**Background**

Plants that pack cement, feed and fertiliser still stack many of their 25 kg woven bags by hand. They need an industrial robot arm for palletizing, delivered with its own bag gripper. Some will later fit other tools, so the arm must not be tied to bags.

**Goals**

- Carry 180 kg at the tool flange, tool included, with its centre of mass up to 200 mm beyond the flange.
- Reach 2.4 m from the turning axis to the wrist, all round the foot, with no dead sector.
- Hold a tool at any angle, not only level.
- Turn about the vertical at 90°/s or more with full load.
- Return to a taught position within 1 mm.
- Lift filled bags of about 560 x 480 x 160 mm off a roller table whose rollers lie 120 mm apart, with 60 mm gaps.
- If power or air fails, neither the arm nor the bag may drop.
- Run 20,000 hours before gears or bearings need overhaul.

**Constraints**

- 400 a year, at a build cost of at most €30,000 for arm and gripper, without the cabinet.
- At most 1,500 kg with the gripper. It is set in place by a fork truck with forks up to 140 x 60 mm.
- The foot stands on a plinth 950 mm square and is held by M24 anchors. Plugs may overhang.
- Tool flange to ISO 9409-1-125-6-M10.
- The existing cabinet feeds up to six servo motors from a 600 V bus, three at 20 A and three at 7.5 A, and 2.5 times that for a second. It also gives 24 V. The plant has air at 6 bar.
- The hall is dusty, at 5 to 40 °C.
- Cables that flex as the arm turns must be renewable with the robot standing.

---

**What the load asks of the shoulder**

The common palletizer has four axes and a linkage that keeps the flange level. It is cheap, but it cannot tip a tool, and the brief wants any angle. I therefore take six axes in series: A1 turns the column, A2 leans a link arm, A3 lifts a forearm, and A4 to A6 are the wrist. The shoulder lies 350 mm out from A1, the link arm is 1,150 mm long, and the wrist centre lies 1,200 mm along the forearm and 41 below the elbow. A2 leans no further than 85°, so the wrist reaches 350 + 1,145.6 + 1,200.7 = 2,696 mm.

With the arm level and the flange pointing outward, the load's lever about A2 is 1.15 + 1.2 + 0.23 + 0.2 = 2.78 m, so it asks 180 x 9.81 x 2.78 = 4.9 kNm. I estimate another 5 kNm for the arm itself. The cabinet's 20 A gives a 30 Nm motor. Through 235:1 at 80% that is 5.6 kNm, which I rate at 5.4. A2 needs help.

A coil spring loses. The balancer must pull with 25 kN upright and 32.5 kN at full lean, over about 225 mm. That is a rate of 33 N/mm, so the spring would need 750 mm of preload. Oil backed by gas gives the same flat curve in a short cylinder. A 55 bore with a 30 rod has 1,669 mm² on the rod side, and 150 bar on it pulls with 25 kN. At full lean the lever is 191 mm, so 32.5 kN gives 6.2 kNm. The barrel's wall is 6.5 mm after honing. At 250 bar its hoop stress is 25 x 27.5 / 6.5 = 106 MPa, easy for S355.

The balancer has a price. With the link arm fully back it pulls forward with about 4.5 kNm, and a level, loaded forearm leaves A2 holding roughly 4.3 kNm by my mass estimates. It is worse with the forearm thrown back over the shoulder. With the link arm some 40° forward, load and balancer then pull the same way and ask about 4.9 kNm. This is why I fill the balancer to 150 bar and no higher, with the gas charged to match. At 180 bar its share there would be 5.5 kNm instead of 4.6, and the whole 5.8, which is more than A2 is rated to hold.

A1, A2 and A3 share one motor type, and A5 and A6 share one basic 31:1 reducer. The cost aim decides this: fewer types bought in larger lots, even though A1 could live with less. The joints turn on the bearings inside bought cycloidal reducers, which also keep lost motion small. One arc minute at A1 is already 0.8 mm at full reach.

**Getting drive out to the wrist**

Three 12 kg motors at the wrist would add 36 x 9.81 x 2.35 = 830 Nm about A2. I put two behind the elbow and the third in a niche in the forearm's side, and send the power forward by shafts. The two long shafts are 858 mm and turn at up to 4,480 rpm. A solid 28 mm bar would whirl at about 4,600 rpm. A 28 x 2 tube whirls at about 6,000.

In a gear case on the forearm's nose each shaft drives a 24:86 spur stage. A4 then has a hollow 41:1 reducer, 147:1 in all. A5's tube passes through it, and A6's shaft runs inside that tube. Mitre gears turn the corners. The 180 kg, 430 mm from A5, asks 759 Nm, and I estimate 60 more for the fork and its gears. A5 is rated at 900 and A4 at 1,200. A3 sees about 4.2 kNm against 4.9. A6's small mitre gears hold its peak to 1,000 Nm. Its cross shafts run in roller bearings of 20 kN capacity under 2.3 kN, which last 48,000 h at 15 rpm of the flange.

**Castings and cut parts**

At 400 a year, patterns for sand casting pay back, while welded boxes of this size would cost hours each. The base, column, link arm, wrist neck and fork are ductile iron. The forearm is A356 aluminium with 12 mm walls, because iron would weigh 2.6 times as much on the far side of A2. Casting asks for 1.5 to 2° of draft, open cores and machined pads that stand proud. The link arm is cored along its length so that the hoses run inside it.

Spur gears are 16MnCr5, hobbed and case-hardened. I leave their flanks unground and pair them by backlash, which is cheaper and less exact. Sheet parts are laser-cut and bent, so they need no tooling. The connection box and its lid have their edges brushed by hand before coating, because paint holds badly on a sharp cut edge; that costs some hand work.

**Cables through more than a turn**

A1 turns ±185°, so no sector is dead, but a fixed stop would block that range. A lug on the column instead pushes a slider that travels 64 mm each way along a 40 mm bar. If the controller's limit fails, the slider folds a steel tube. I estimate 110 kN over 40 mm, or 4.4 kJ, against 4 kJ in the loaded arm with its flange pointing down. With the flange pointing outward at full reach it is nearer 5 kJ, which is more than the tube takes. The tubes must have thicker walls and, as the lug passes only 2 mm above them, perhaps stronger steel too, so that they take this and the push of a motor still driving; longer ones would push the bracket into the fork tunnels. The walls have to be worked out, and the lug and bracket checked for the harder blow.

The cables rise through a 92 mm hole on A1's axis. Their slack lies in a coil in the hollow foot, where a carrier hung from the column holds the inner end level. A1 therefore winds the coil and does not wring the cables. A 220 x 120 mm window in the foot gives access to the coil.

Two hoses then run up the link arm and loop over the elbow. One carries motor cores, the other signals and air, and the earth wire that ends at the link arm's foot. The gripper's cable and air line are a separate harness that plugs in on the forearm.

**Holding a slumping bag**

Suction leaks through woven cloth, and side plates alone let a soft bag slide out. I carry it from below. Two jaws each have six tines at 120 mm pitch. They are 18 mm wide and drop into the 60 mm gaps between the rollers. A 63 mm air cylinder swings each jaw through 61°, and a pad comes down on the bag. Half a bag and half the pad's push, 123 + 240 N, act some 80 mm inside each jaw's hinge and ask 29 Nm of a drive rated at 110. That is at rest. At full reach and 105°/s the swing throws the bag outward with 226 N, 0.27 m below the hinge, or 61 Nm more. Speeding up adds to this, so the acceleration allowed with a bag has to be worked out.

**Assembly and service**

The column, A1 reducer and base go together first, then the link arm with its reducer, then the finished forearm. The wrist's neck, with its reducer and shafts, is built and shimmed on a bench. It slides on along two guide dowels while each motor is inched until its spline enters. The fork with its two reducers follows, then the counterbalance, the motor cables, the gripper, the signal and tool cables, oil and zeroing. The motors sit outside the oil rooms on four screws each.

**Check against the brief**

- 180 kg, centre 200 mm out: met for static torque at A2 to A5 with the forearm reaching outward, by the estimates above. A2 then holds 9.9 - 6.2 = 3.7 kNm at full lean and 4.3 with the link arm fully back, against 5.4. Back over the shoulder it holds 4.9. That is an estimate less than a tenth under the 5.4, so that hold is to be tested, at 40 °C, where the gas pushes harder. The reducers' bearings under tilt are to be tested. A5 holds 759 + 60 = 819 Nm against 900, and would still pass if the 60 that I estimate for the fork and its gears were doubled.
- Reach of 2.4 m all round: met, 2.70 m and 370°.
- Any tool angle: met, with six axes. The wrist axes are coupled, and the controller has to cancel that. How far the gripper's hose loops let A4 and A6 turn is to be tested.
- 90°/s: met, 105°/s. An estimated 2,900 kg m² under 11 kNm gets there in about 0.5 s.
- 1 mm: to be tested, chiefly because of the reducers' lost motion, on which a limit has to be agreed with their maker. The unground gears matter less, as the reducers divide their play by 31 or more.
- Bags off the rollers: met in width, as the tines clear the rollers by 21 mm each side. Their tips swing some 30 mm lower than when shut; that depth, and the grip on a badly filled bag, are to be tested.
- No drop: the arm meets it, but the gripper misses it once its trapped air has leaked away. A2's 65 Nm brake holds 15 kNm through the gears against about 10, even with the balancer empty. The gripper's valves keep their position and a non-return valve traps the air. How long it holds is to be tested. Trapped air leaks away in time, so each jaw cylinder needs a rod lock that springs shut when the air fails, at some cost in length and money. With the jaws shut, the clevis stands only 9 mm off the cylinder's front, so the lock's room has to be worked out, and with it the trunnions, the lever and the swing. The model that follows has neither this lock nor the thicker tubes at the A1 stop; both must be in it before release.
- 20,000 h: met for the cross-shaft bearings at a mean 15 rpm of the flange. The other bearings, reducers and gears are to be tested.
- €30,000: not costed, which must be done before release. Shared motors and reducers, sand castings and untooled sheet serve it.
- 1,500 kg: met. The budget is 1,138 kg with gripper, and thick casting walls could bring it near 1,300.
- Fork truck: met, with tunnels of 160 x 80 mm, 149 wide where the connection box overlaps them.
- Plinth and anchors: met, with a foot 830 mm square. If drive and balancer both push fully, 19.7 kNm at the shoulder puts about 12 kN on the worst of eight M24s, and weight and inertia there add a few more. A class 8.8 bolt takes 212 kN, but the anchors' hold in the plinth's concrete has yet to be worked out.
- Flange, supply and air: met, with six M10 on a 125 mm circle round an 80 mm pilot, three motors at 20 A and three at 7.5 that peak within 2.5 times that, 24 V brakes and valves, and cylinders for 6 bar.
- Dust, and 5 to 40 °C: joints and boxes are sealed and the rod has a vented bellows. To be tested.
- Cables renewable in place: to be tested. The coil in the foot is reached through the hatch, but most of its cables run on through the link arm in one piece, so new ones must be drawn in there too.

One more weak spot remains. The A1 stop cannot take a full load held straight out at full speed, and wants the thicker tubes and then a drop test before release.

design.py (build123d, millimetres) builds the pieces and their assembly, and ends with product, the parts list, where each made piece names the folder of its shop programs. Its other words: bodies: what moves as one, the first standing still; joins: how the copies of a body hold; joints: a tree, each at 0 in the pose drawn; loops: pins that close a linkage; couples: gears, screws, belts and cables; springs: their two ends; order: each copy with the way it comes from, and how far; show: about six seconds of the product at work; stands: false if it is held, hung or bolted down; mounted: what a wall, door or bench holds; yearly: how many are made in a year; spec: the ratings, loads, sizes and flows of such a product; drives: what moves each axis; tools: tool points with their payload; harnesses: wires and cables with their ends, holds and runs, cut to length. Part 1 of 6:

FILE: design.py
"""Six-axis palletizing robot, 180 kg payload, with a hydropneumatic counterbalance and a tined bag gripper."""
import math
from bisect import bisect
from functools import cache
from itertools import accumulate
from typing import NamedTuple

from build123d import *


WAYS = {"+X": (1, 0, 0), "-X": (-1, 0, 0), "+Y": (0, 1, 0), "-Y": (0, -1, 0), "+Z": (0, 0, 1), "-Z": (0, 0, -1)}
PITCH = {3: 0.5, 4: 0.7, 5: 0.8, 6: 1, 8: 1.25, 10: 1.5, 12: 1.75, 16: 2, 18: 1.5, 24: 1.5}
PORT_PITCH = 1.5  # oil ports are M12 x 1.5


def spot(way, level, a=0, b=0):
    """The plane that looks along way at that level; a and b are its origin's other two coordinates, in order."""
    origin = {"X": (level, a, b), "Y": (a, level, b), "Z": (a, b, level)}[way[1]]
    return Plane(origin, (0, 1, 0) if way[1] == "X" else (1, 0, 0), WAYS[way])


def polar(radius, angle, centre=(0, 0)):
    return centre[0] + radius * math.cos(math.radians(angle)), centre[1] + radius * math.sin(math.radians(angle))


def ring(radius, count, first=0, centre=(0, 0)):
    return tuple(polar(radius, first + 360 * k / count, centre) for k in range(count))


def grid(across, along):
    return tuple((a, b) for a in across for b in along)


class Holes(NamedTuple):
    """Like holes that open toward way at level. sink: diameter and height of a counterbore above that level."""
    way: str
    level: float
    points: tuple
    d: float
    depth: float
    kind: str = "through"  # through, blind, tap, tap through, ream, ream to floor, ream through
    sink: tuple = ()
    fine: float = 0  # a thread's pitch, if it isn't the usual one

    @property
    def pitch(self):
        return self.fine or PITCH.get(self.d, 0)

    @property
    def core(self):
        """The drill's diameter."""
        return self.d - (self.pitch if "tap" in self.kind else 0.2 if "ream" in self.kind else 0)

    @property
    def run_out(self):
        """How much deeper than its tap or reamer a blind hole is drilled."""
        return {"tap": 3 * self.pitch, "ream": 1}.get(self.kind, 0)

    def planes(self, lift=0):
        return [spot(self.way, self.level, *p).offset(lift) for p in self.points]


def dowel_holes(way, level, points):
    return Holes(way, level, points, DOWEL[0], DOWEL[1] / 2 + 1, "ream")


def end_tap(way, level):
    """The tapped centre of a shaft's end."""
    return Holes(way, level, ((0, 0),), END_SCREW[0], 19, "tap")


def radial(at, radius, angle, z):
    """The plane that looks outward from a drum about the plane's normal."""
    return Plane(at.location * Rot(0, 0, angle) * spot("+X", radius, 0, z).location)


class Ring(NamedTuple):
    """An O-ring about z. Its groove lies in a face at z that looks up (face 1) or down (-1), or round a spigot (0)."""
    bore: float
    z: float
    face: int = 0


def spigot_ring(radius, z):
    return Ring(round(2 * (radius - RING_GROOVE[1])), z)


def oil_ports(axis, level, z, ways=(1, -1), aside=0):
    return tuple(Holes(("+" if s > 0 else "-") + axis, s * level, ((aside, z),), 12, 11, "tap", (20, 6), PORT_PITCH) for s in ways)


def dowel_slot(d, radius, angle):
    """The outline of a slot that points at the spigot or first dowel which locates the piece, so that the dowel in it only clocks it."""
    return tuple((*polar(y, angle + 90, polar(x, angle)), r) for x, y, r in centred(d + SLOT_ROOM, d + SLIDE, (d + SLIDE) / 2, (radius, 0)))


def hub(d):
    """The bore of a hub that is shrunk on a ground seat: with the seat's own allowance, tight by twice IT6 or more."""
    return d - (PRESS if d < 30 else 1.5 * PRESS)


class Motor(NamedTuple):
    """A servo motor: flange face on z = 0, shaft along +z."""
    square: float
    length: float
    spigot: float
    circle: float
    hole: float
    flange: float
    shaft: float
    shaft_length: float
    journal: float  # the shaft's diameter behind its shoulder
    sockets: tuple  # mouths of the power and the resolver socket
    socket_way: str
    plug: int  # thread of the power socket; the resolver's is M23


class Reducer(NamedTuple):
    """A cycloidal reducer: the carrier's working face on z = 0, its body along +z. All widths are radii."""
    carrier: float
    body: float
    flange: float
    length: float
    case_span: tuple
    flange_span: tuple
    bore: float
    spigot: float
    section: float  # of its main bearings
    pins: int
    case_holes: tuple
    carrier_holes: tuple
    case_rings: tuple = ()
    carrier_rings: tuple = ()
    notch: tuple = ()  # angle and z of the zero notch in its flange


class Flange(NamedTuple):
    """A leg of a sheet, bent up by angle from the edge whose middle is at. holes: (across, out, d)."""
    at: tuple
    heading: float
    wide: float
    angle: float
    length: float
    holes: tuple = ()
    then: tuple = ()


class Sheet(NamedTuple):
    """A folded piece whose flat face lies on z = 0. bend: the inner radius of its bends, in thicknesses."""
    thick: float
    rim: tuple
    holes: tuple = ()
    flanges: tuple = ()
    windows: tuple = ()
    bend: float = 1


class CoilClamp(NamedTuple):
    """A split clamp on the foot plate for one bundle, which runs along its x."""
    bore: float
    high: float
    radius: float
    angle: float

    @property
    def at(self):
        return Pos(*polar(self.radius, self.angle), FOOT_RECESS) * Rot(0, 0, self.angle + 100)

    @property
    def holes(self):
        return Holes("+Z", self.high / 2, ring(self.high / 2 + 5.5, 2, 90), 5.5, self.high / 2)


class Holder(NamedTuple):
    """A cartridge's block: its foot is z = 0, and the notched face lies lower by reach. Its two dowels, the second in a slot, and two screws begin at x = first."""
    piece: str
    reach: float
    first: float

    @property
    def dowels(self):
        return grid([self.first, self.first + 52], [0])

    @property
    def slot(self):
        return dowel_slot(HOLDER_PIN[0], self.dowels[1][0], 0)

    @property
    def screws(self):
        return grid([self.first + 14, self.first + 38], [0])


def sized(points, *size):
    return tuple((*p, *size) for p in points)


def oblong(x0, x1, y0, y1, corner=0):
    return (x0, y0, corner), (x1, y0, corner), (x1, y1, corner), (x0, y1, corner)


def both_sides(*half):
    return (*half, *((p[0], -p[1], *p[2:]) for p in half[::-1]))


def centred(wide, high, corner=0, at=(0, 0)):
    return oblong(at[0] - wide / 2, at[0] + wide / 2, at[1] - high / 2, at[1] + high / 2, corner)


# ---- Axes, and the pose
SHOULDER = (350, 675)
LINK_LENGTH, ARM_LENGTH, ARM_DROP, FLANGE_DROP = 1150, 1200, -41, 230
A1_POSE, A2_POSE, A3_POSE = 86, -9.5, 36  # A2 from upright, A3 from square to the link arm
A5_POSE = 90 - A2_POSE - A3_POSE
DRAFT, PLAY, SLIDE, PRESS, BEARING_FIT = 2, 0.04, 0.02, 0.02, 0.01
SHIM, END_PLAY, THINNING = 1, 0.05, 0.04  # DIN 988 shims are picked at assembly, 0.8 to 1.2 thick; teeth are thinned by this many modules
LEAD_IN, LEAD_ANGLE = 1.6, 30  # depth and slope of the mouths of registers and sealed bores; the narrowest chamfer mill sets the slope
DOWEL, NOTCH, FEELER_GAP, CARTRIDGE = (10, 24), 2, 2, (6, 49)  # a mastering cartridge's thread, from the notched face that it reads
SLOT_ROOM = 1.5  # a dowel's slot is this much longer than the dowel is thick
CORD, RING_GROOVE = 3, (4, 2.5)  # all O-rings, and the width and depth of their grooves: squeezed 14 to 17%

BASE = Rot(0, 0, A1_POSE)
LINK = Pos(SHOULDER[0], 0, SHOULDER[1]) * Rot(0, A2_POSE, 0)
ARM = LINK * Pos(0, 0, LINK_LENGTH) * Rot(0, A3_POSE, 0)
ROLL = ARM * spot("+X", 0, 0, ARM_DROP).location  # z along A4, from the elbow
NECK = ARM * Pos(ARM_LENGTH, 0, ARM_DROP)
FORK = NECK * Rot(0, A5_POSE - 90, 0)
TOOL = FORK * Pos(0, 0, -FLANGE_DROP)

# ---- Motors, keys and hose clamps
MAIN_MOTOR = Motor(192, 310, 180, 215, 13.5, 16, 28, 58, 35, ((-25, 124, -165), (-25, 118, -215)), "+X", 40)
WRIST_MOTOR = Motor(126, 230, 110, 130, 9, 12, 24, 50, 30, ((0, 83, -150), (0, 83, -190)), "+Y", 23)
SHAFT_SHOULDER, MOTOR_KEY = 5, 40  # from a motor's flange to its shaft's shoulder, and the length of its key
END_PLATE, END_SCREW, SUNK_HEAD = (40, 5), (8, 20), 17.92  # a countersunk washer and screw clamp a gear against its shaft's shoulder
KEY, KEY_LENGTH, KEY_SUNK = 5, 18, 3  # DIN 6885 A 5 x 5 x 18
BIG_KEY, BIG_KEY_HIGH, BIG_KEY_SUNK = 8, 7, 4  # DIN 6885 A 8 x 7
HOSE, HOSE_PITCH, CLAMP_HIGH, CLAMP_SCREWS, CLAMP_WALL = 43, 48, 56, (-15, 15), 33
GUIDE_BORE, GUIDE_WALL = 70, 10  # under the elbow the hoses swivel, so that the whole link arm's length takes up A3's turn

# ---- Base
FOOTPRINT, FOOT_HIGH, BASE_TOP, BASE_ROOF, TOWER_TOP = 830, 32, 240, 205, 170
FORK_SLOT = (168, 328, 125, 205)  # fork-lift tunnel: y from, y to, z from, z to
ANCHOR_HOLES = Holes("+Z", FOOT_HIGH - 2, ring(405, 4, 37) + ring(405, 4, 53), 26, 30, sink=(46, 20))
BASE_PIN_HOLES = Holes("-Z", 0, ring(410, 2, 45), 20, FOOT_HIGH, "ream through")
BASE_RING = Holes("-Z", BASE_ROOF + 2, ring(130, 16, 11.25), 17.5, 33, sink=(26, 10))
FOOT_PLATE, FOOT_RECESS = 662, 6  # the cables' turn of slack glides on this plate
FOOT_TAPS = Holes("-Z", FOOT_RECESS, sum((ring(323, 2, a) for a in (-40, 0, 40)), ()), 6, 12, "tap")
STOP_X, STOP_Z, STOP_WIDE, STOP_TRAVEL, STOP_BAR = -282, 59, 58, 64, 40  # trailing stop of A1
STOP_SCREWS = (-124, 124)
STOP_TAPS = Holes("+Z", TOWER_TOP, grid([STOP_X], STOP_SCREWS), 16, 32, "tap")
STOP_PIN, STOP_PINS, STOP_PIN_PLAY = (20, 40), (-97, 97), 0.1  # they take the blow in shear; their play in the base is for the scatter of their pitch
STOP_PIN_HOLES = Holes("+Z", TOWER_TOP, grid([STOP_X], STOP_PINS), STOP_PIN[0] + STOP_PIN_PLAY, STOP_PIN[1] / 2 + 2, "ream to floor")
ZERO_PIN, ZERO_PIN_AT, ZERO_PIN_FOOT, A1_GAUGE_Z = (12, 50), (231, 120), 236, 242  # radius and angle of the pin that carries A1's notch
A1_GAUGE, A1_GAUGE_TAP = radial(Plane.XY, ZERO_PIN_AT[0] + ZERO_PIN[0] / 2, 100, A1_GAUGE_Z), Holes("+Z", 42, ((0, 0),), 8, 18, "tap through")
TOWER_FACE, TOWER_FOOT, SILL = -318, 20, 48
CABLE_WINDOW = oblong(-85, 85, SILL, 150, 15)
HATCH, HATCH_SIZE, HATCH_WINDOW = Plane((290, 0, 120), (0, 1, 0), (math.cos(math.radians(30)), 0, 0.5)), (270, 170), centred(220, 120, 25)
HATCH_TAPS = Holes("+Z", 0, grid([-122, 0, 122], [-73, 73]), 6, 12, "tap")
COIL_CLAMPS = {"Coil clamp": CoilClamp(HOSE - 1, 50, 240, 215), "Coil clip": CoilClamp(16, 22, 135, 215)}  # the coils of the motor cables and of the signal cables begin here
COIL_NUTS = tuple(tuple((s.at * Pos(*p)).position)[:2] for s in COIL_CLAMPS.values() for p in s.holes.points)
BOX_FACE, BOX_HALF, BOX_SIDE, BOX_FLARE, BOX_TOP, SHEET = -422, 88, 150, 55, 338, 3
BOX_SEAT, BOX_PAD, STOP_PAD = FOOT_HIGH + 3, both_sides((-408, -84, 8), (-354, -132, 8), (-337, -108, 8)), centred(STOP_WIDE, 282, 8, (STOP_X, 0))
BOX_TAPS = Holes("+Z", BOX_SEAT, grid([-388], [-80, 12]) + both_sides((-358, 110)), 8, 16, "tap")
BASE_EARTH = Holes("+Z", BOX_SEAT, ((-372, -20),), 6, 14, "tap")

# ---- Column
DRUM, DRUM_FOOT, A1_SEAT, CHEEK_FACE, A2_FLOOR, A2_SEAT = 243, 362, 438, -148, -70, -25
A1_MODULE, A1_WHEEL_TEETH, A1_PINION_TEETH, A1_FACE, A1_PINION_SPAN, A1_GEAR_Z = 2, 140, 26, 20, (31, 54), 380
A1_SEAL, A1_SEAL_FLOOR, A1_LAND, A1_PINION_NECK = (60, 75, 8), 15, 14, 45  # the seal under the motor runs on the pinion's hub; the neck lets the hob run out
A1_MOTOR_AT = polar(A1_MODULE * (A1_WHEEL_TEETH + A1_PINION_TEETH) / 2, 70)
A1_PAD, DRUM_PAD = centred(190, 190, 20, A1_MOTOR_AT), oblong(-126, -22, 364, 402, 8)
CABLE_TUBE, A1_INPUT = 50, 62  # radii
HORN, HORN_FACE, HORN_DEEP, BALANCE_Y, PIN = (-430, 630), -276, 70, -295, 40
HORN_SCREW = Holes("-Y", HORN_FACE + HORN_DEEP, (HORN,), 13.5, 16)
# x, z from, z to, far side, near side, fullness, parting
COLUMN_ROWS = ((-492, 568, 690, -40, 100, 4, 0), (-400, 535, 688, -44, 100, 4.5, 0), (-320, 462, 684, -46, 96, 5, 0),
               (-230, 404, 680, -48, 92, 6, 0), (-130, 380, 684, -50, 90, 6, 0), (-30, 378, 706, -50, 92, 6, 0),
               (70, 378, 748, -50, 104, 6, 0), (170, 382, 822, -50, 126, 6, 0), (270, 402, 862, -50, 138, 6, 0),
               (350, 432, 866, -50, 138, 6, 0), (430, 470, 845, -48, 136, 6, 0), (490, 530, 810, -44, 130, 6, 0))
COLUMN_POCKET = ((-262, 470, 40), (-150, 442, 40), (150, 442, 40), (150, 740, 40), (-40, 672, 150), (-262, 648, 30))
HOSE_WINDOW = ((-240, 490, 35), (-75, 490, 35), (-75, 635, 35), (-240, 635, 35))
A1_CASE_RING, A2_CARRIER_RING, A2_CASE_RING = ring(222, 18, 10), ring(118, 16, 11.25), ring(166, 24, 7.5)
COLUMN_RING = Holes("-Z", DRUM_FOOT, A1_CASE_RING, 16, 28, "tap")
CHEEK_RING = Holes("+Y", A2_SEAT - 17, tuple((x + SHOULDER[0], z + SHOULDER[1]) for x, z in A2_CARRIER_RING), 17.5, 28, sink=(26, 17))
A1_MOTOR_TAPS = Holes("+Z", A1_SEAT, ring(MAIN_MOTOR.circle / 2, 4, 45, A1_MOTOR_AT), 12, 22, "tap")
A2_MOTOR_TAPS = Holes("+Y", A2_SEAT, ring(MAIN_MOTOR.circle / 2, 4, 45, SHOULDER), 12, 22, "tap")
DRUM_TAPS = Holes("-Y", -248, grid([-104, -44], [382]), 10, 18, "tap")
HORN_BRACKET_AT, HORN_BRACKET_LEAN = (-392, 548), 20
HORN_PAD, HORN_PAD_AT = oblong(-24, 24, -48, 28, 22), spot("-Y", 0, *HORN_BRACKET_AT).rotated((0, -HORN_BRACKET_LEAN, 0))
HORN_TAPS = Holes("-Y", -222, (HORN_BRACKET_AT, polar(24, HORN_BRACKET_LEAN - 90, HORN_BRACKET_AT)), 8, 16, "tap")
RISER_Z, CARRIER_THICK = 475, 6
RISER_CLAMP_HOLES = Holes("-Y", -CLAMP_HIGH / 2 - CLAMP_WALL, grid(CLAMP_SCREWS, [RISER_Z]), 6.6, CLAMP_WALL - CARRIER_THICK, sink=(11, 45))
RDC_AT, RDC_SCREWS = (-335, 622), (-42, 42)
RDC_TAPS = Holes("+Y", 54, grid([RDC_AT[0] + x for x in RDC_SCREWS], [RDC_AT[1]]), 6, 14, "tap")
COLUMN_OIL = Holes("+Z", 420, (polar(178, 130),), 12, 15, "tap through", (24, 15), PORT_PITCH)
A2_BUFFERS = ((3, -1), (-155, 1))  # angle of each lug's flank about A2, and the way it faces
A2_BUFFER_RADIUS, A2_BUFFER_Y, BUFFER, BUFFER_HIGH = 219, -171, 44, 26
A2_ZERO, A3_ZERO = (105, -167), (-97.5, -159)  # angle and y of the cartridges of A2 and A3
A2_GAUGE_TAP, A3_GAUGE_TAP = (Holes("+Z", level, ((0, 0),), 8, depth, "tap through") for level, depth in ((29, 19), (44, 23)))
BUFFER_TAP = Holes("+Z", 0, ((0, 0),), 8, 12, "tap")

# ---- Link arm (origin on A2, z toward A3)
HUB, HUB_FACE, HUB_FRONT, LINK_BACK, LINK_PARTING, ELBOW_SEAT, ELBOW_FLOOR, HEAD = 183, -185, -235, -200, -250, -205, -245, 165
CRANK = (-198, 10)
LINK_OUTLINE = ((0, -90), (100, -112), (152, -105), (181, -40), (188, 20), (178, 90), (162, 180), (145, 300), (130, 440), (120, 600), (119, 750),
                (125, 880), (141, 1010), (159, 1100), *(polar(HEAD, a, (0, LINK_LENGTH)) for a in range(0, 181, 20)), (-159, 1100), (-141, 1010),
                (-127, 880), (-122, 750), (-124, 600), (-135, 440), (-155, 300), (-180, 180), (-205, 105),
                *(polar(54, a, CRANK) for a in (135, 175, 215, 255, 295)), (-100, -55))
LINK_FACE = ((-140, -380), (100, -390), (350, -396), (600, -393), (800, -380), (1000, -351), (1150, -316), (1340, -280))  # z, y
# z, x from, x to, back, front, fullness, parting
LINK_ROOM = ((20, -122, 152, 236, 366, 5, 285), (110, -144, 150, 234, 370, 5, 285), (200, -150, 136, 224, 373, 5, 280),
             (440, -112, 108, 220, 368, 5, 275), (750, -100, 97, 220, 359, 5, 275), (900, -105, 104, 222, 348, 5, 275),
             (990, -92, 92, 253, 336, 4, 290), (1080, -84, 84, 254, 326, 4, 290))
LINK_ROOM_SECTIONS = 40  # close enough for the room to follow its rise over the elbow's floor, on which A3's screws seat
LINK_ARCH = ((-152, -250), (-152, -20), (-113, 22), (-57, 52), (11, 65), (75, 62), (125, 47), (160, 24))
LINK_FLUTE = ((245, -4, 4, 396, 402, 2), (330, -27, 27, 390, 412, 2), (440, -43, 43, 386, 416, 2), (540, -48, 48, 384, 415, 2),
              (650, -42, 42, 382, 410, 2), (750, -26, 26, 379, 399, 2), (835, -4, 4, 378, 384, 2))
LINK_PADS = ((190, -1, -397), (890, 1, -374))  # z of the screws, the way the round side looks, level
LINK_CLAMP_Y = (-352, -330)
LINK_CLAMP_HOLES = tuple(Holes("-Y", y - CLAMP_WALL, grid(CLAMP_SCREWS, [pad[0]]), 6.6, CLAMP_WALL, sink=(11, 17)) for y, pad in zip(LINK_CLAMP_Y, LINK_PADS))
HUB_RING = Holes("+Y", HUB_FACE, A2_CASE_RING, 12, 24, "tap")
A3_CARRIER_RING, A3_CASE_RING = ring(116, 30, 6), ring(153, 24, 7.5)
ELBOW_RING = Holes("-Y", ELBOW_FLOOR + 2, tuple((x, z + LINK_LENGTH) for x, z in A3_CARRIER_RING), 13.5, 38, sink=(20, 6))
RIM_PADS = (42, 135)
RIM_HOLES = Holes("-Y", -288, tuple(polar(177, a + k, (0, LINK_LENGTH)) for a in RIM_PADS for k in (-8, 0, 8)), 13, 52)
LINK_BOSS_TAPS = Holes("-Y", -401, grid([-76, 76], [450, 606]), 8, 12, "tap")
LINK_EARTH = Holes("-Y", -238, ((50, 15),), 6, 16, "tap")
KEEPER_LEAN, KEEPER_SEAT, EYE_WIDE, EYE_GAP = 48, -372, 36, 20
FORK_GAP, FORK_BOSS = 24, 27  # the rod eye's bearing floats between two faced bosses, which stand clear of the cast cheeks
KEEPER_TAPS = Holes("-Y", KEEPER_SEAT, ring(33, 2, KEEPER_LEAN, CRANK), 8, 18, "tap")
CRANK_BORE_FLOOR = -256

# ---- Forearm (origin on A3, x toward the wrist)
ARM_REAR, ARM_NOSE, NOSE, NOSE_PILOT, A3_FACE, A3_SEAT, ARM_WALL = -195, 760, 120, 103.5, -135, 128, 12
A3_SEAT_BACK = A3_SEAT - 34
ARM_ROWS = ((-205, -208, 126, -92, 92, 6, 0), (-100, -208, 142, -110, 112, 4.5, 0), (0, -203, 148, -118, 118, 4, 0),
            (200, -188, 100, -122, 122, 3.2, 0), (400, -176, 92, -122, 122, 2.5, 0), (560, -170, 81, -122, 122, 2.15, 0),
            (770, -163, 81, -122, 122, 2, 0))
ARM_KEEL = ((100, -190, -40, -100, 126, 3.5, 0), (240, -183, -62, -100, 126, 3.5, 0), (360, -176, -92, -85, 112, 3.2, 0),
            (480, -169, -122, -55, 78, 3, 0), (560, -160, -135, -25, 30, 2.5, 0))
WRIST_MODULE, WHEEL_TEETH, PINION_TEETH, WHEEL_WIDE = 1.5, 86, 24, 20
SHAFT_RADIUS = WRIST_MODULE * (WHEEL_TEETH + PINION_TEETH) / 2
SHAFT_AT = {4: (SHAFT_RADIUS, 0), 5: (0, SHAFT_RADIUS), 6: (0, -SHAFT_RADIUS)}  # about A4
NICHE, NICHE_HALF, NICHE_FLOOR, A4_SEAT, A4_PLATE, A4_EAR = (150, 452), 68, 17, 425, 20, 88
NOSE_RING = tuple(polar(111, 45 + 90 * q + 9 * k) for q in range(4) for k in range(-2, 3))
NOSE_TAPS = Holes("+X", ARM_NOSE, tuple((y, z + ARM_DROP) for y, z in NOSE_RING), 8, 18, "tap")
GUIDE_PIN, GUIDE_SUNK, GUIDE_RING = (8, 60), 18, ring(111, 2, 104)  # the wrist slides on them before its splines meet: the upper clocks it, and the lower has room
GUIDE_HOLES = Holes("+X", ARM_NOSE, tuple((y, z + ARM_DROP) for y, z in GUIDE_RING), GUIDE_PIN[0], GUIDE_SUNK + 2, "ream to floor")
REST_Z, REST_OPENING, REST_SCREWS = 738, 80, both_sides(polar(90, -45))  # a web in the nose carries the rest that holds the drive shafts up to the wrist's splines
REST_TAPS = Holes("+X", REST_Z, tuple((y, z + ARM_DROP) for y, z in REST_SCREWS), 6, 10, "tap through")
A4_GASKET_SIZE, A4_BOSS = (52, 70), A4_SEAT + A4_PLATE + 4  # a foam ring between the motor's plate and a boss of the niche shuts the forearm
REAR_MOTORS = tuple((0, ARM_DROP + SHAFT_AT[k][1]) for k in (5, 6))
REAR_TAPS = Holes("-X", ARM_REAR, sum((ring(WRIST_MOTOR.circle / 2, 4, 45, c) for c in REAR_MOTORS), ()), 8, 16, "tap")
STAY_TAPS = Holes("-X", ARM_REAR, grid([78], [56, 82]), 6, 13, "tap")
A3_CASE_TAPS = Holes("-Y", A3_FACE, A3_CASE_RING, 10, 24, "tap")
A3_MOTOR_TAPS = Holes("+Y", A3_SEAT, ring(MAIN_MOTOR.circle / 2, 4, 45), 12, 22, "tap")
A4_EAR_SEAT, EAR_SCREW = 122, (10, 30)  # fitted screws locate the A4 motor's plate
A4_EAR_TAPS = Holes("+Y", A4_EAR_SEAT - 9, grid([A4_SEAT + A4_PLATE / 2], [ARM_DROP - A4_EAR, ARM_DROP + A4_EAR]), 8, 14, "tap", (EAR_SCREW[0], 9))
SADDLE_X, SADDLE_HIGH, SADDLE_REACH, SADDLE_SKEW = 286, 42, 140, 80
SADDLE_FACE, SADDLE_SIDES = centred(164, 124, 12, (SADDLE_X, 0)), (-52, 40)
SADDLE_TAPS = Holes("+Z", 110, grid([SADDLE_X - 48, SADDLE_X + 48], [0]), 8, 14, "tap")
DRESS_X, DRESS_SCREW = 660, 24
DRESS_TAPS = Holes("+Y", 132, grid([DRESS_X], [ARM_DROP - DRESS_SCREW, ARM_DROP + DRESS_SCREW]), 6, 12, "tap")
A3_BUFFERS, A3_BUFFER_RADIUS, A3_BUFFER_Y = ((-9, -1), (29, 1)), 205, -165

# ---- Wrist gear case (z along A4, from the elbow)
CASE_FLOOR, PLATE_BACK, CASE_END, NECK_FOOT = 776, 846, 860, 974
REAR_SHOULDER = CASE_FLOOR + SHIM  # a shim between it and the rear bearing sets each shaft's end play
WHEEL_AT, WHEEL_BORE = {4: 824, 5: 802, 6: 778}, {4: 55, 5: 32, 6: 17}
PINION_END, SEAL_END, SPLINE, SPLINE_NECK = 724, 764, (0.7, 18), (10.8, (742, 749))  # module and teeth of the pinions' noses, and the hob's run-out
DRIVE_TUBE, DRIVE_END, DRIVE_SEAT, DISC_PACK, DRIVE_PIN = (28, 24), 27, 30, 4, (6, 36)  # the long tubes whirl at 6,000 rpm; the motors reach 4,480
MOTOR_HUB, WRIST_HUB, HUB_GAP = (42, 45), (38, 28), 6  # the couplings' diameters, and the lengths of their outer hubs
COUPLING, COUPLING_FLANGE, COUPLING_ROOM, HUB_ROOM = 56, 5, 31.5, 23  # the disc packs, the flanges that carry them, and the radii cored for packs and hubs; the motors peak at 27 Nm
HUB_SCREW = Holes("+X", MOTOR_HUB[0] / 2, ((0, -42),), 6, 7, "tap through")
SPLINE_START = {axis: PINION_END + 3 * (axis - 4) for axis in SHAFT_AT}  # the three splines enter one after the other, each as its motor is inched
CASE_ROOM, CASE_LOBE = 74, 20.5
CASE_KEEP = ring(111, 2, 90)
PLATE_RING, PLATE_SEAL = ring(90, 4, 45), spigot_ring(NOSE_PILOT, PLATE_BACK + 6)
PLATE_SPIGOT, PLATE_PIN, PLATE_PIN_AT, PLATE_PIN_DEEP = (130, 4), (8, 30), (90, 180), 9  # one pin, pressed into the reducer at this radius and angle, clocks plate and case
PLATE_SLOT = dowel_slot(PLATE_PIN[0], *PLATE_PIN_AT)
SMALL_BEARING, CROSS_BEARING, TUBE_BEARING, FORK_BEARING, EYE_BEARING = (15, 32, 9), (17, 40, 12), (35, 62, 14), (55, 80, 13), (40, 68, 38)

# ---- Wrist neck and fork (origin at the wrist centre)
NECK_BACK, NECK_FLANGE, NECK_HEAD, NECK_HALF = NECK_FOOT - ARM_LENGTH, 88, 68, 55
NECK_ROWS = ((-218, -67, 67, -66, 66, 2, 0), (-165, -57, 57, -55, 55, 2.6, 0), (-90, -49, 49, -53, 53, 3.2, 0), (-20, -48, 48, -51, 51, 3.2, 0))
A4_CARRIER_RING = ring(78, 20, 9)
A5_CARRIER_RING, A5_DOWEL_AT = tuple(polar(48, s * a) for s in (1, -1) for a in range(15, 136, 30)), (48, 165)
NECK_RING = Holes("+X", NECK_BACK + 13, A4_CARRIER_RING, 9, 13)
NECK_STEP = (70.5, 8)  # radius and width of the screw heads' seat
NECK_TAPS = Holes("+Y", NECK_HALF, A5_CARRIER_RING, 8, 13, "tap")
A5_DOWEL, NECK_SLOT, NECK_SLOT_DEEP = (polar(*A5_DOWEL_AT),), dowel_slot(DOWEL[0], *A5_DOWEL_AT), DOWEL[1] / 2 + 1  # a dowel in the A5 reducer clocks it on the neck
NECK_PORTS = tuple(Holes(way, s * (NECK_HEAD - 4), ((0, 0),), 12, 30, "tap through", (20, 5), PORT_PITCH) for way, s in (("+Z", 1), ("-Z", -1)))  # fill and drain
LABEL_X, LABEL_FLOOR, LABEL_SCREWS = -120, -49, (-31, 31)
LABEL_TAPS = Holes("-Y", LABEL_FLOOR, grid([LABEL_X + x for x in LABEL_SCREWS], [0]), 4, 5.5, "tap")
CHEEK, CHEEK_IN, NEAR_CHEEK, FAR_CHEEK, FORK_END, A6_FACE = 92, 58, -92, 91, -186, -150
CROSS_MODULE, CROSS_TEETH, CROSS_WIDE, CROSS_HUB = 2, 56, 16, 8
CROSS_DROP = CROSS_MODULE * CROSS_TEETH
SLEEVE_END, SLEEVE_SEAT, SLEEVE_PILOT, SLEEVE_FLANGE, SLEEVE_RING = 37, 84, 58, 82, ring(35, 4, 45)
FORK_SEAL, SLEEVE_JOURNAL, SLEEVE_SEAL = (55, 80, 5), 57, spigot_ring(SLEEVE_PILOT / 2, 74)
BIG_MITRE, SMALL_MITRE = (3, 24, 12), (2.5, 20, 11)  # module, teeth, face; the small ones carry 28 Nm, and 40 at A6's peak
MITRE_SEAT, PINION_SEAT = 41, 66  # from the cones' apex to the shoulders of the small mitre gears and of A5's pinion; a shim on each sets the mesh
INPUT_SHOULDER = MITRE_SEAT + A6_FACE + CROSS_DROP
A5_SPLINE, A5_STUB, A5_HUB = (1.25, 18), (31, 51), 44  # module and teeth of A5's input, its span from the apex, and the wheel's hub: 11 MPa on the flanks at 73 Nm
A5_END_TAP = end_tap("-Z", A5_STUB[0] - NECK_HALF)
TUBE_END, NEEDLE_WIDE, NECK_SLEEVE = ARM_LENGTH - MITRE_SEAT - 1, 10, (NECK_FOOT + 3 + SHIM, ARM_LENGTH - PINION_SEAT)
TUBE_SHOULDERS = NECK_SLEEVE[0] + TUBE_BEARING[2], NECK_SLEEVE[1] - TUBE_BEARING[2]
CIRCLIP, CIRCLIP_GROOVE = 1.5, (33, (NECK_SLEEVE[0] - 1.6, NECK_SLEEVE[0]))  # DIN 471, 35
MITRE_KEY, CROSS_RECESS = MITRE_SEAT - SHIM - 10, (24, 3.5)
TUBE_KEYS, CENTRE_KEYS = ((WHEEL_BORE[5], WHEEL_AT[5] + 10), (TUBE_BEARING[0], NECK_SLEEVE[1] + MITRE_SEAT - MITRE_KEY)), (WHEEL_AT[6] + 10, ARM_LENGTH - MITRE_KEY)
CROSS_KEYS, CROSS_END = (MITRE_KEY, 10 - NEAR_CHEEK), CROSS_HUB + CROSS_WIDE - CROSS_RECESS[1] - NEAR_CHEEK
CROSS_SHOULDERS = MITRE_SEAT + CROSS_BEARING[2], -NEAR_CHEEK - CROSS_BEARING[2]  # of two opposed roller bearings; the inner takes 2.3 kN at the rated torque, for 48,000 h at 15 rpm of A6
CROSS_TAP = Holes("+Z", CROSS_END - 0.5, ((0, 0),), 6, 14, "tap")  # a stud in it draws the cross gear on, and a screw keeps it
PULLER_TAPS = Holes("+Z", CROSS_HUB + CROSS_WIDE, ring(22, 2, 90), 6, CROSS_WIDE, "tap through")
WRIST_CASE_RING, FLANGE_DOWEL_AT = ring(83, 16, 11.25), (50, 105)  # radius and angle of the dowel that clocks the tool flange
FLANGE_DOWEL, FLANGE_SLOT = (polar(*FLANGE_DOWEL_AT),), dowel_slot(DOWEL[0], *FLANGE_DOWEL_AT)
FLANGE_RING = both_sides(*(polar(50, a) for a in (15, 45, 75, 135, 165)))  # ten M8 on degreased faces hold 2,200 Nm without the dowel
FORK_PORTS = Holes("+Y", FAR_CHEEK, ((-20, -118), (-45, -144)), 12, 11, "tap", fine=PORT_PITCH)  # fill and drain of A6's room
FORK_OILWAYS = Holes("+Y", FAR_CHEEK, FORK_PORTS.points, 8, 78)
TOOL_RING, TOOL_DOWEL, TOOL_PILOT, FLANGE, FLANGE_HIGH = ring(62.5, 6, 30), ((62.5, 0),), 80, 160, 16  # ISO 9409-1-125-6-M10
HOLDER_THICK, HOLDER_WIDE, HOLDER_FLAT, HOLDER_PIN, A5_NOTCH_Y = 8, 18, NOSE - 2, (6, 16), 53.5  # the dowelled blocks on which the wrist's cartridges seat
HOLDERS = {4: Holder("Long gauge holder", HOLDER_FLAT - NECK_FLANGE, 61), 5: Holder("Gauge holder", FAR_CHEEK - A5_NOTCH_Y, 46), 6: Holder("Tall gauge holder", FAR_CHEEK - FLANGE / 2, 46)}
A4_ZERO, A5_ZERO, A6_ZERO = NECK_FOOT + 6, (112, -20), 12 - FLANGE_DROP  # along A4; radius and angle about A5; along A6
NECK_NOTCHES = spot("+Y", NECK_FLANGE, A4_ZERO - ARM_LENGTH), spot("+Y", A5_NOTCH_Y, -A5_ZERO[0])
FORK_HOLDERS = {5: spot("+Y", FAR_CHEEK, *polar(*A5_ZERO)).location * Rot(0, 0, 130), 6: spot("+Y", FAR_CHEEK, 0, A6_ZERO).location * Rot(0, 0, -90)}
HOLDER_TAPS = Holes("+Y", FAR_CHEEK, tuple(tuple((at * Pos(*p)).position)[::2] for k, at in FORK_HOLDERS.items() for p in HOLDERS[k].screws), 6, 10, "tap")
HOLDER_DOWELS = Holes("+Y", FAR_CHEEK, tuple(tuple((at * Pos(*p)).position)[::2] for k, at in FORK_HOLDERS.items() for p in HOLDERS[k].dowels), HOLDER_PIN[0], 9, "ream")
FORK_SIDE_TAPS = Holes("+Y", FAR_CHEEK, WRIST_CASE_RING, 6, 13, "tap")
FORK_END_TAPS = Holes("-Z", FORK_END, WRIST_CASE_RING, 6, 13, "tap")
SLEEVE_TAPS = Holes("-Y", -SLEEVE_SEAT, tuple((x, z - drop) for drop in (0, CROSS_DROP) for x, z in SLEEVE_RING), 6, 10, "tap")
COVER_POINTS = tuple((s * x, z) for s in (1, -1) for x, z in ((37, 63), (73, -3), (64, -76), (56, -161)))
COVER_HIGH, COVER_ROOM = 36, 27
COVER_TAPS = Holes("-Y", NEAR_CHEEK, COVER_POINTS, 6, 12, "tap")
COVER_HOLES = Holes("+Z", 20, COVER_POINTS, 6.6, 20, sink=(14, 18))
COVER_PLUGS = Holes("+Z", COVER_HIGH - 1, ((0, 12), (0, 62)), 12, 8, "tap through", (26, 3), PORT_PITCH)
FLANGE_NOTCH = spot("+Y", FLANGE / 2, 0, A6_ZERO + FLANGE_DROP)

# ---- Reducers
LUG_POINTS, INPUT_SEAL, INPUT_GAP = tuple(polar(225, a) for a in (-20, 0, 20)), (50, 68, 8), 6
LUG_BUSH = (16.5, 22, 20)  # round each of the stop lug's screws, to take the blow in shear
LUG_PLAY = 0.2  # of the bushes in the lug, for the scatter of their pitch; a blow slides the lug until they bear
FACE_SEAL = Ring(110, 0, -1)
TUBE_RING = ring(66, 4, 45)
A1_REDUCER = Reducer(180, 205, DRUM, 132, (14, 130), (32, 122), 56, 75, 20, 60,
                     (Holes("-Z", 92, A1_CASE_RING, 17.5, 30), Holes("-Z", 32 + LUG_BUSH[2] / 2, LUG_POINTS, 16, 31, "tap", (LUG_BUSH[1], LUG_BUSH[2] / 2)), *oil_ports("X", DRUM - 2, 50, [-1]),
                      Holes("-Z", 32, (polar(*ZERO_PIN_AT),), ZERO_PIN[0], 14, "ream")),
                     (Holes("-Z", 0, BASE_RING.points, 16, 26, "tap"), Holes("-Z", -3, TUBE_RING, 6, 12, "tap")), (spigot_ring(205, 125.5),))
TUBE_SEAL = spigot_ring(A1_REDUCER.bore, 14)
A2_REDUCER = Reducer(135, 152, 180, 133, (15, 141), (85, 115), 26, 0, 15, 52,
                     (Holes("-Z", 85, A2_CASE_RING, 13.5, 30), *oil_ports("Y", 178, 100)), (Holes("-Z", 0, A2_CARRIER_RING, 16, 26, "tap"),), (spigot_ring(152, 122),), (FACE_SEAL,),
                     (A2_ZERO[0], A2_FLOOR - A2_ZERO[1]))
A3_REDUCER = Reducer(129, 142, 165, 108, (15, 118), (40, 70), 26, 0, 12, 48,
                     (Holes("-Z", 40, A3_CASE_RING, 11, 30), Holes("+Z", 118, ((0, 0),), *INPUT_SEAL[1:]), *oil_ports("Y", 163, 55)),
                     (Holes("-Z", 0, A3_CARRIER_RING, 12, 20, "tap"),), (), (FACE_SEAL,), (-A3_ZERO[0], A3_ZERO[1] - ELBOW_SEAT))
A4_SEAM = 29  # between the A4 reducer's body and its seal ring
A4_REDUCER = Reducer(88, 101, NOSE, 98, (17, 114), (49, 114), 29, 45, 12, 42,
                     (Holes("-Z", 49, NOSE_RING, 9, 65), Holes("+Z", 114, CASE_KEEP, 8, 14, "tap"), Holes("+Z", 114, PLATE_RING, 6, 11, "tap"),
                      Holes("+Z", 114, ((0, 0),), PLATE_SPIGOT[0], PLATE_SPIGOT[1] + 1), Holes("+Z", 114, (polar(*PLATE_PIN_AT),), PLATE_PIN[0], PLATE_PIN_DEEP, "ream"),
                      Holes("+X", HOLDER_FLAT, tuple((0, NECK_FOOT - A4_ZERO + x) for x, _ in HOLDERS[4].screws), 6, 10, "tap"),
                      Holes("+X", HOLDER_FLAT, tuple((0, NECK_FOOT - A4_ZERO + x) for x, _ in HOLDERS[4].dowels), HOLDER_PIN[0], 9, "ream"), *oil_ports("X", NOSE - 6, 66, [1], 26)),
                     (Holes("-Z", 0, A4_CARRIER_RING, 8, 14, "tap"),), (Ring(195, 114, 1),), (FACE_SEAL,))
HAND_REDUCER = Reducer(62, 75, 90, 64, (4, 60), (36, 50), 16, 40, 9, 32, (Holes("+Z", 50, WRIST_CASE_RING, 6.6, 14),), (), (spigot_ring(75, 55), spigot_ring(75, 28)))
A5_REDUCER = HAND_REDUCER._replace(carrier_holes=(Holes("+Z", 54, A5_CARRIER_RING, 9, 54, sink=(14, 10)), dowel_holes("-Z", 0, A5_DOWEL)), carrier_rings=(FACE_SEAL,))
A6_REDUCER = HAND_REDUCER._replace(carrier_holes=(Holes("+Z", 64, FLANGE_RING, 8, 14, "tap"), dowel_holes("+Z", 64, tuple((x, -y) for x, y in FLANGE_DOWEL))), carrier_rings=(Ring(50, 64, 1),))

# ---- Counterbalance (z along the cylinder, from its rear pivot; y up)
# Oil at 150 bar on the rod's side pulls with 25 kN when the link arm is upright and 32.5 kN at full lean: 6.2 kNm about A2
CRANK_AT = (LINK * Pos(CRANK[0], BALANCE_Y, CRANK[1])).position
HORN_AT = Vector(HORN[0], BALANCE_Y, HORN[1])
BALANCE = Plane(HORN_AT, (0, 1, 0), CRANK_AT - HORN_AT).location
BALANCE_LENGTH = (CRANK_AT - HORN_AT).length
CYLINDER_BORE, ROD, ROD_THREAD = 55, 30, 24
BARREL, BARREL_SPAN, HEAD_SPAN, CYLINDER_HEAD = 68, (93, 370), (320, 420), 90
BARREL_WALL, HONED_FROM, WELD_BEVEL = 7, 103, 6  # the bore is honed after welding, from the bottom's spigot on
PORT_Z, POST, POST_FOOT, POST_TOP, ACCUMULATOR_Y, DIAL_Y, FILLER_Y = 385, 36, 40, 126, 105, 74, 56
PISTON_Z, PISTON_LONG, ROD_EYE_REACH = 107, 42, 75
ROD_LONG = round(BALANCE_LENGTH) - ROD_EYE_REACH - PISTON_Z - PISTON_LONG  # between its shoulders
HEAD_BORE, HEAD_CONE = 58, (373.4, 379)  # the piston's seal passes the ports untouched, and a 15 degree cone leads it into the honed bore
GLAND_RING, GLAND_FACE, ROD_SEAL, ROD_GROOVE = ring(37, 6), HEAD_SPAN[1] + 12, (30, 40, 8), (399, 408)  # the rod's seal is folded into a closed groove
PISTON_GROOVE, GLAND_SEAL = (44, (18, 22.2)), spigot_ring(HEAD_BORE / 2, HEAD_SPAN[1] - 8)  # the piston's groove is to ISO 7425-1
ROD_END, ROD_RELIEF, WIPER = 28, (21.7, 4), (30, 40, 5)
ROD_FLATS = tuple(oblong(s * 13.5, s * 36, ROD_LONG - 41, ROD_LONG - 8, 10.5) for s in (1, -1))  # for a 27 spanner, outside the wiper's travel: the threads take 200 Nm, and then set screws
HORN_SPACER = (PIN + 0.1, 50, 2.5)  # the keeper bears through it on the inner ring alone
BELLOWS_LONG, BELLOWS_CUFF = 86, 18
BELLOWS_VENT, VENT_Z, VENT_ANGLES = centred(10, 3, 1.5), 14.5, (210, 270, 330)  # it breathes through the underside of its wide cuff
GLAND_CLIP, ROD_CLIP, CLIP_BAND, CLIP_EAR = (95.5, 2.5), (35, 78.5), (7, 0.6), (3.5, 8)  # bore and place on the bellows of the ear clips that squeeze its cuffs

# ---- Resolver converter box
RDC_SIZE, GASKET_Z, RDC_FLOOR, BOARD_Z, BOARD_SIZE, BOARD_THICK = (204, 120, 22), 20.6, 5, 14, (180, 84), 1.6
BOARD_POINTS, RDC_LID_POINTS = grid([-84, 0, 84], [36]) + grid([-84, 84], [-36]), grid([-80, 0, 80], [-55, 55])
RDC_ROOMS = centred(196, 100, 7), centred(186, 90, 7), oblong(-79, 79, -40, 30, 7)
BOARD_SOCKETS = grid([22 * k for k in range(-3, 4)], [-22])
JACK_POSTS = tuple(p for at in BOARD_SOCKETS for p in ring(12.5, 2, 90, at))

# ---- Gripper (origin on the tool flange; one jaw is drawn, on +y)
TOP_PLATE, BEAM_X, BEAM_SIZE, BAR_SIZE = (350, 230, 20), 155, (40, 450, 90), (414, 50, 12)
TOP_RIM, PILOT_HIGH = centred(*TOP_PLATE[:2], 8), 5
BAR_TOP = -TOP_PLATE[2] - BEAM_SIZE[2]
JAW, JAW_SHAFT, JAW_ARM_X, JAW_THICK, BLOCK_X, JAW_OPEN = (200, -157), 25, 220, 20, 195, 61
SIDE_PLATE, SIDE_Y, SIDE_Z = (646, 120, 6), 262, -302
TINE_XS, TINE_SECTION, TINE_DROP, TINE_BEND, TINE_ANGLE, TINE_REACH = tuple(range(-300, 301, 120)), (18, 12), 168, 30, 82, 170
TINE_SCREWS, ARM_SCREWS = (-48, 48), (-45, 30)
LEVER_TIP, AIR_REACH, AIR_TILT, AIR_STROKE = (117, -94), 65, 45, 100
PAD, PAD_TOP, PAD_STROKE, BAG_TOP = (370, 240, 6), -232, 125, -340
BEAM_SCREWS, BLOCK_SCREWS, PAD_SCREWS, PAD_MOUNT = (-85, 85), (-16, 16), grid([-40, 40], [0]), grid([-22, 22], [0])
VALVE_X, VALVE_SCREWS, DRESS_AT, DRESS_LEAN = 100, grid([0], [-55, 55]), (-40, -48), 50
JAW_ARM_RIM = ((-26, -26, 20), (30, -26, 20), (62, -62, 30), (62, -205), (82, -205, 6), (82, -50, 50), (28, 26, 25), (5, 36, 8), (5, 150, 5), (-17, 150, 5),
               (-17, 36, 20), (-26, 20, 20))  # about the jaw's shaft
LEVER_LENGTH = math.dist(JAW, LEVER_TIP)
TRUNNION, TRUNNION_PIN, TRUNNION_BUSH, TRUNNION_THICK, TRUNNION_X = polar(AIR_REACH, AIR_TILT, LEVER_TIP), 20, 24, 17, 56.5  # ISO 15552 trunnions, 90 between their shoulders

# ---- Holes of the milled and turned pieces
CRUSH_TUBE, STOP_RING, STOP_SLIDER, STOP_WALL, STOP_TIE = (41, 46, 55), 4, 34, 22, (12, 55)
STOP_TIE_OVER = 0.015  # an m6 dowel in a reamed hole
STOP_LONG = STOP_SLIDER + 2 * (STOP_TRAVEL + STOP_RING + CRUSH_TUBE[2] + STOP_WALL)
STOP_BRACKET_RIM, STOP_GAP, STOP_FLOOR, STOP_HIGH = centred(STOP_WIDE, STOP_LONG), centred(STOP_WIDE + 28, STOP_LONG - 2 * STOP_WALL, 10), 29, 83
STOP_SLIDER_RIM = (*oblong(-STOP_WIDE / 2, STOP_WIDE / 2, STOP_FLOOR + 0.5, 72, 3)[:3], (12, 104, 3), (-STOP_WIDE / 2, 104, 3))
STOP_BRACKET_HOLES = (Holes("+Z", 12, grid([0], STOP_SCREWS), 17.5, 12, sink=(26, STOP_FLOOR - 12)),  # two cross pins make the bar a tie between the walls
                      Holes("-X", -STOP_WIDE / 2, grid([(STOP_WALL - STOP_LONG) / 2, (STOP_LONG - STOP_WALL) / 2], [STOP_Z]), STOP_TIE[0], STOP_WIDE, "ream through"),
                      *(Holes(w, s * STOP_LONG / 2, ((0, STOP_Z),), STOP_BAR + 0.1, STOP_WALL) for w, s in (("+Y", 1), ("-Y", -1))))
STOP_BRACKET_PINS = Holes("+Z", STOP_FLOOR, grid([0], STOP_PINS), STOP_PIN[0], STOP_FLOOR, "ream through")
STOP_BAR_HOLES = Holes("-X", -STOP_BAR / 2, grid([0], [STOP_WALL / 2, STOP_LONG - STOP_WALL / 2]), STOP_TIE[0] + 0.2, STOP_BAR)
STOP_SLIDER_HOLES = (Holes("-Y", -STOP_SLIDER / 2, ((0, STOP_Z),), STOP_BAR + 0.2, STOP_SLIDER),)
LUG_LEVELS, LUG_HEAD, LUG_EDGE = (254, 272, 302), oblong(257, 305, -20, 20, 14), 10
STOP_LUG_RIM = (*both_sides(polar(207, -25), (*polar(243, -25), 8), (*polar(246, -16), 100), (247, -20, 20), (305, -20, 14)), (228.5, 0, 200))
STOP_LUG_HOLES = (Holes("-Z", LUG_LEVELS[0], LUG_POINTS, 17.5, 18), Holes("+Z", LUG_LEVELS[1], LUG_POINTS, LUG_BUSH[1] + LUG_PLAY, LUG_BUSH[2] / 2 + 0.5))
CABLE_TUBE_HOLES = (Holes("-Z", 0, TUBE_RING, 6.6, 6),)
MOTOR_PLATE_RIM = both_sides((62, 100, 4), (A4_EAR_SEAT - SHAFT_RADIUS, 100), (A4_EAR_SEAT - SHAFT_RADIUS, 62, 7), (-62, 62, 14))

MOTOR_PLATE_HOLES = (Holes("-Z", 0, ring(WRIST_MOTOR.circle / 2, 4, 45), 8, A4_PLATE, "tap through"),
                     Holes("+X", 62, grid([-A4_EAR, A4_EAR], [A4_PLATE / 2]), EAR_SCREW[0], 62 + SHAFT_RADIUS - A4_EAR_SEAT, "ream through"),
                     Holes("+X", 62, ((0, HUB_GAP + MOTOR_HUB[1] + DISC_PACK + HUB_SCREW.points[0][1]),), 8, 37, "tap through"))  # the way to the coupling's set screw, shut by a screw
GEAR_CASE_HOLES = (Holes("+Z", CASE_END, NOSE_RING, 9, CASE_END - ARM_NOSE), Holes("-Z", ARM_NOSE + 10, CASE_KEEP, 9, CASE_END - ARM_NOSE - 10, sink=(14, 10)),
                   Holes("+X", NOSE - 1, ((0, CASE_FLOOR + 7),), 12, 19, "tap through", (20, 3), PORT_PITCH),
                   *(Holes("-Z", ARM_NOSE, (p,), GUIDE_PIN[0] + play, GUIDE_PIN[1] - GUIDE_SUNK + 2, "ream") for p, play in zip(GUIDE_RING, (0.1, 0.5))))
BEARING_PLATE_HOLES = (Holes("-Z", PLATE_BACK + 7, PLATE_RING, 6.6, 7, sink=(11, 7)),)
SLEEVE_HOLES = (Holes("+Z", -NEAR_CHEEK, SLEEVE_RING, 6.6, -NEAR_CHEEK - SLEEVE_SEAT),)
CAP_ROOM, CAP_HIGH, CAP_LEAN = 17, 35, -30
CAP_HOLES = (Holes("+Z", 6, WRIST_CASE_RING, 6.6, 6), Holes("+Z", CAP_HIGH, ring(DRESS_SCREW, 2, CAP_LEAN), 6, 12, "tap"),
             Holes("+Z", CAP_HIGH, ring(24, 1, CAP_LEAN - 90), 12, CAP_HIGH - CAP_ROOM, "tap through", fine=PORT_PITCH))
TOOL_FLANGE_HOLES = (Holes("-Z", 9, FLANGE_RING, 9, FLANGE_HIGH - 9, sink=(14, 9)), Holes("-Z", 0, TOOL_RING, 10, FLANGE_HIGH, "tap through"),
                     Holes("-Z", 0, TOOL_DOWEL, DOWEL[0], FLANGE_HIGH, "ream through"))
PIN_TAPS = (Holes("+Z", 0, ring(11, 2), 8, 18, "tap"),)
HORN_PIN_TAP = Holes("-Z", -HORN_DEEP - EYE_BEARING[2] - HORN_SPACER[2], ((0, 0),), 12, 23, "tap")
CYLINDER_HEAD_HOLES = (Holes("+Z", HEAD_SPAN[1], GLAND_RING, 8, 16, "tap"),
                       *(Holes(w, s * POST_FOOT, ((0, PORT_Z),), 8, 14, sink=(POST + 0.2, 6)) for w, s in (("+Y", 1), ("-Y", -1))))
BREATHER_TAP = Holes("+Y", BARREL / 2, ((0, ROD_EYE_REACH + 6.5),), 8, 9, "tap")
BARREL_VENT = Holes("+Z", HONED_FROM, ((0, 23),), 3, HONED_FROM - ROD_EYE_REACH - 6.5)
GLAND_HOLES = (Holes("+Z", GLAND_FACE, GLAND_RING, 9, 12),)
ROD_EYE_TAP = (Holes("-X", -ROD_EYE_REACH, ((0, 0),), ROD_THREAD, ROD_END + 2.5, "tap"),)
PISTON_TAP = Holes("+Z", PISTON_LONG, ((0, 0),), ROD_THREAD, ROD_END + 2.5, "tap")  # blind, so that no oil passes the thread
PISTON_PINS = Holes("-Z", 0, ring(19, 2), 8, 8, "blind")  # for a face spanner
PISTON_LOCK = Holes("+Y", CYLINDER_BORE / 2, ((0, PISTON_LONG - 12),), 6, (CYLINDER_BORE - ROD_THREAD) / 2 + 0.5, "tap through")
EYE_LOCK = Holes("-Z", -EYE_WIDE / 2, ((18 - ROD_EYE_REACH, 0),), 6, (EYE_WIDE - ROD_THREAD) / 2 + 0.5, "tap through")
POST_HOLES = {y: (Holes("-Z", POST_FOOT, ((0, 0),), 8, ACCUMULATOR_Y - POST_FOOT, "blind"), Holes("-Y", -12, ((0, ACCUMULATOR_Y),), 18, 14, "tap", (26, 7)),
                  Holes(w, s * 14, ((0, y),), 12, 12, "tap", (20, 5), PORT_PITCH)) for y, w, s in ((DIAL_Y, "+X", 1), (FILLER_Y, "-X", -1))}
RDC_HOLES = (Holes("+Z", RDC_FLOOR, grid(RDC_SCREWS, [0]), 6.6, RDC_FLOOR), Holes("+Z", BOARD_Z, BOARD_POINTS, 3, 8, "tap"),
             Holes("+Z", RDC_SIZE[2], RDC_LID_POINTS, 4, 10, "tap"))
TOP_PLATE_HOLES = (Holes("-Z", -10, TOOL_RING, 11, 10, sink=(18, 10)), Holes("+Z", 0, TOOL_DOWEL, 10, TOP_PLATE[2], "ream through"),
                   Holes("+Z", 0, grid([-BEAM_X, BEAM_X], BEAM_SCREWS), 9, TOP_PLATE[2]), Holes("+Z", -8, PAD_MOUNT, 9, 12, sink=(15, 13)),
                   Holes("+Z", -6, grid([-VALVE_X, VALVE_X], [y for _, y in VALVE_SCREWS]), 6.6, TOP_PLATE[2] - 6, sink=(11, 6)))
BEAM_HOLES = (Holes("+Z", -TOP_PLATE[2], grid([0], BEAM_SCREWS), 8, 18, "tap through"), Holes("-Z", BAR_TOP, grid([0], [-JAW[0], JAW[0]]), 8, 18, "tap through"),
              Holes("+X", BEAM_SIZE[0] / 2, ring(DRESS_SCREW, 2, -DRESS_LEAN, DRESS_AT), 6, 12, "tap"))
BAR_HOLES = (Holes("+Z", 0, grid([-BEAM_X, BEAM_X], [0]) + grid([-BLOCK_X, -TRUNNION_X, TRUNNION_X, BLOCK_X], BLOCK_SCREWS), 9, BAR_SIZE[2]),)
BLOCK_TOP = BAR_TOP - BAR_SIZE[2] - JAW[1]
BLOCK_RIM, BLOCK_THICK, JAW_BUSH = ((-25, -25, 24), (25, -25, 24), (25, BLOCK_TOP), (-25, BLOCK_TOP)), 24, 30
BLOCK_HOLES = (Holes("+Y", BLOCK_TOP, grid(BLOCK_SCREWS, [0]), 8, 16, "tap"),)
JAW_STOP_RIM, JAW_STOP_HIGH = ((-14, -25), (8.5, -25), (8.5, 5, 6.4), (50, 5), (50, 27), (-14, 27)), 30
JAW_STOP_HOLES = (Holes("+Z", JAW_STOP_HIGH / 2, grid([0], BLOCK_SCREWS), 9, JAW_STOP_HIGH),)
TRUNNION_AT = TRUNNION[0] - JAW[0], TRUNNION[1] - BAR_TOP
TRUNNION_RIM = ((-25, 0), (25, 0), (25, 25), (*polar(25.5, 90, TRUNNION_AT), 17), (*polar(25.5, 180, TRUNNION_AT), 17), (-25, 24, 10))
TRUNNION_TAPS = Holes("-Y", 0, grid(BLOCK_SCREWS, [0]), 8, 16, "tap")
ARM_SET_SCREW, LEVER_SET_SCREW = (Holes("-X", -edge, ((0, 0),), 6, edge - JAW_SHAFT / 2 + 1, "tap through") for edge in (26, 22))
JAW_ARM_HOLES = (Holes("+X", 82, grid([SIDE_Z - JAW[1] + z for z in ARM_SCREWS], [0]), 8, 20, "tap through"),)
LEVER_RIM, LEVER_THICK = both_sides((-22, -22, 21), (10, -22, 16), (24, -11, 10), (LEVER_LENGTH + 12, -11, 10)), 16
LEVER_HUB, LEVER_STEP = 40, oblong(22, LEVER_LENGTH + 26, -26, 26, 9)  # its key bears 130 MPa at the cylinder's full force
JAW_KEYS = ((-JAW_ARM_X, JAW_THICK), (0, LEVER_HUB), (JAW_ARM_X, JAW_THICK))  # place and length
LEVER_HOLES = (Holes("+Z", LEVER_THICK / 2, ((LEVER_LENGTH, 0),), 12.1, LEVER_THICK, "ream through"),)

# ---- Sheet pieces
MOTOR_SOCKET, DATA_SOCKET, AIR_SOCKET, TOOL_SOCKET, EARTH_STUD, SPARE_SOCKET = (52, 276), (-56, 300), (-20, 250), (-56, 200), (-12, 190), (-20, 131)
SOCKET_HIGH, EARTH_BAR, EARTH_WAYS = 22, (104, 16, 6), tuple(range(26, 87, 10))
BOND_WAYS, BOND_TIER = dict(zip(("link", "base", "screen", "lid"), range(16, 47, 10))), 12  # a second tier of the earth bar takes the bonding wires
TOOTHED_WASHER, RING_LUG = (6.4, 11, 0.7), 1  # under each ring terminal, and the terminal's thickness
RAIL_Z, RAIL_LAP, RAIL_SCREW, SCREEN_AT, SCREEN_CLAMP = 46, (80, 106), (97, 82), (-338, 45), (72, 20, 58)  # the rail across the box on which the motor cables' screens are clamped
SCREEN_HOLES = Holes("+Z", SCREEN_CLAMP[2], grid([0], [-28, 28]), 5.5, SCREEN_CLAMP[2])
SCREEN_EARTH = Holes("+Z", SCREEN_CLAMP[2], ((0, -42),), 6, 17, "tap")
SCREEN_NUTS = tuple((SCREEN_AT[0] + x, SCREEN_AT[1] + y) for x, y in SCREEN_HOLES.points)
FLANGE_HOLES = tuple(p for at in (DATA_SOCKET, AIR_SOCKET) for p in ring(18.5, 4, 45, at))  # for sockets with a square flange
SOCKET_HOLES, CLINCH = grid([-16, 16], [-51.5, 51.5]), {4: (5.4, 7.9), 5: (6.4, 8.7)}  # size 16 B housing; shank and body of clinch nuts
MOTOR_SOCKET_SCREWS = tuple((MOTOR_SOCKET[0] + x, MOTOR_SOCKET[1] + y) for x, y in SOCKET_HOLES)
BOX_MIDDLE, LID_SCREW_Z, LID_SCREWS, LID_FRONT_SCREW, LID_LAP = (BOX_SEAT + BOX_TOP) / 2, BOX_TOP - 15, (30, 110), -17, (15, 121)
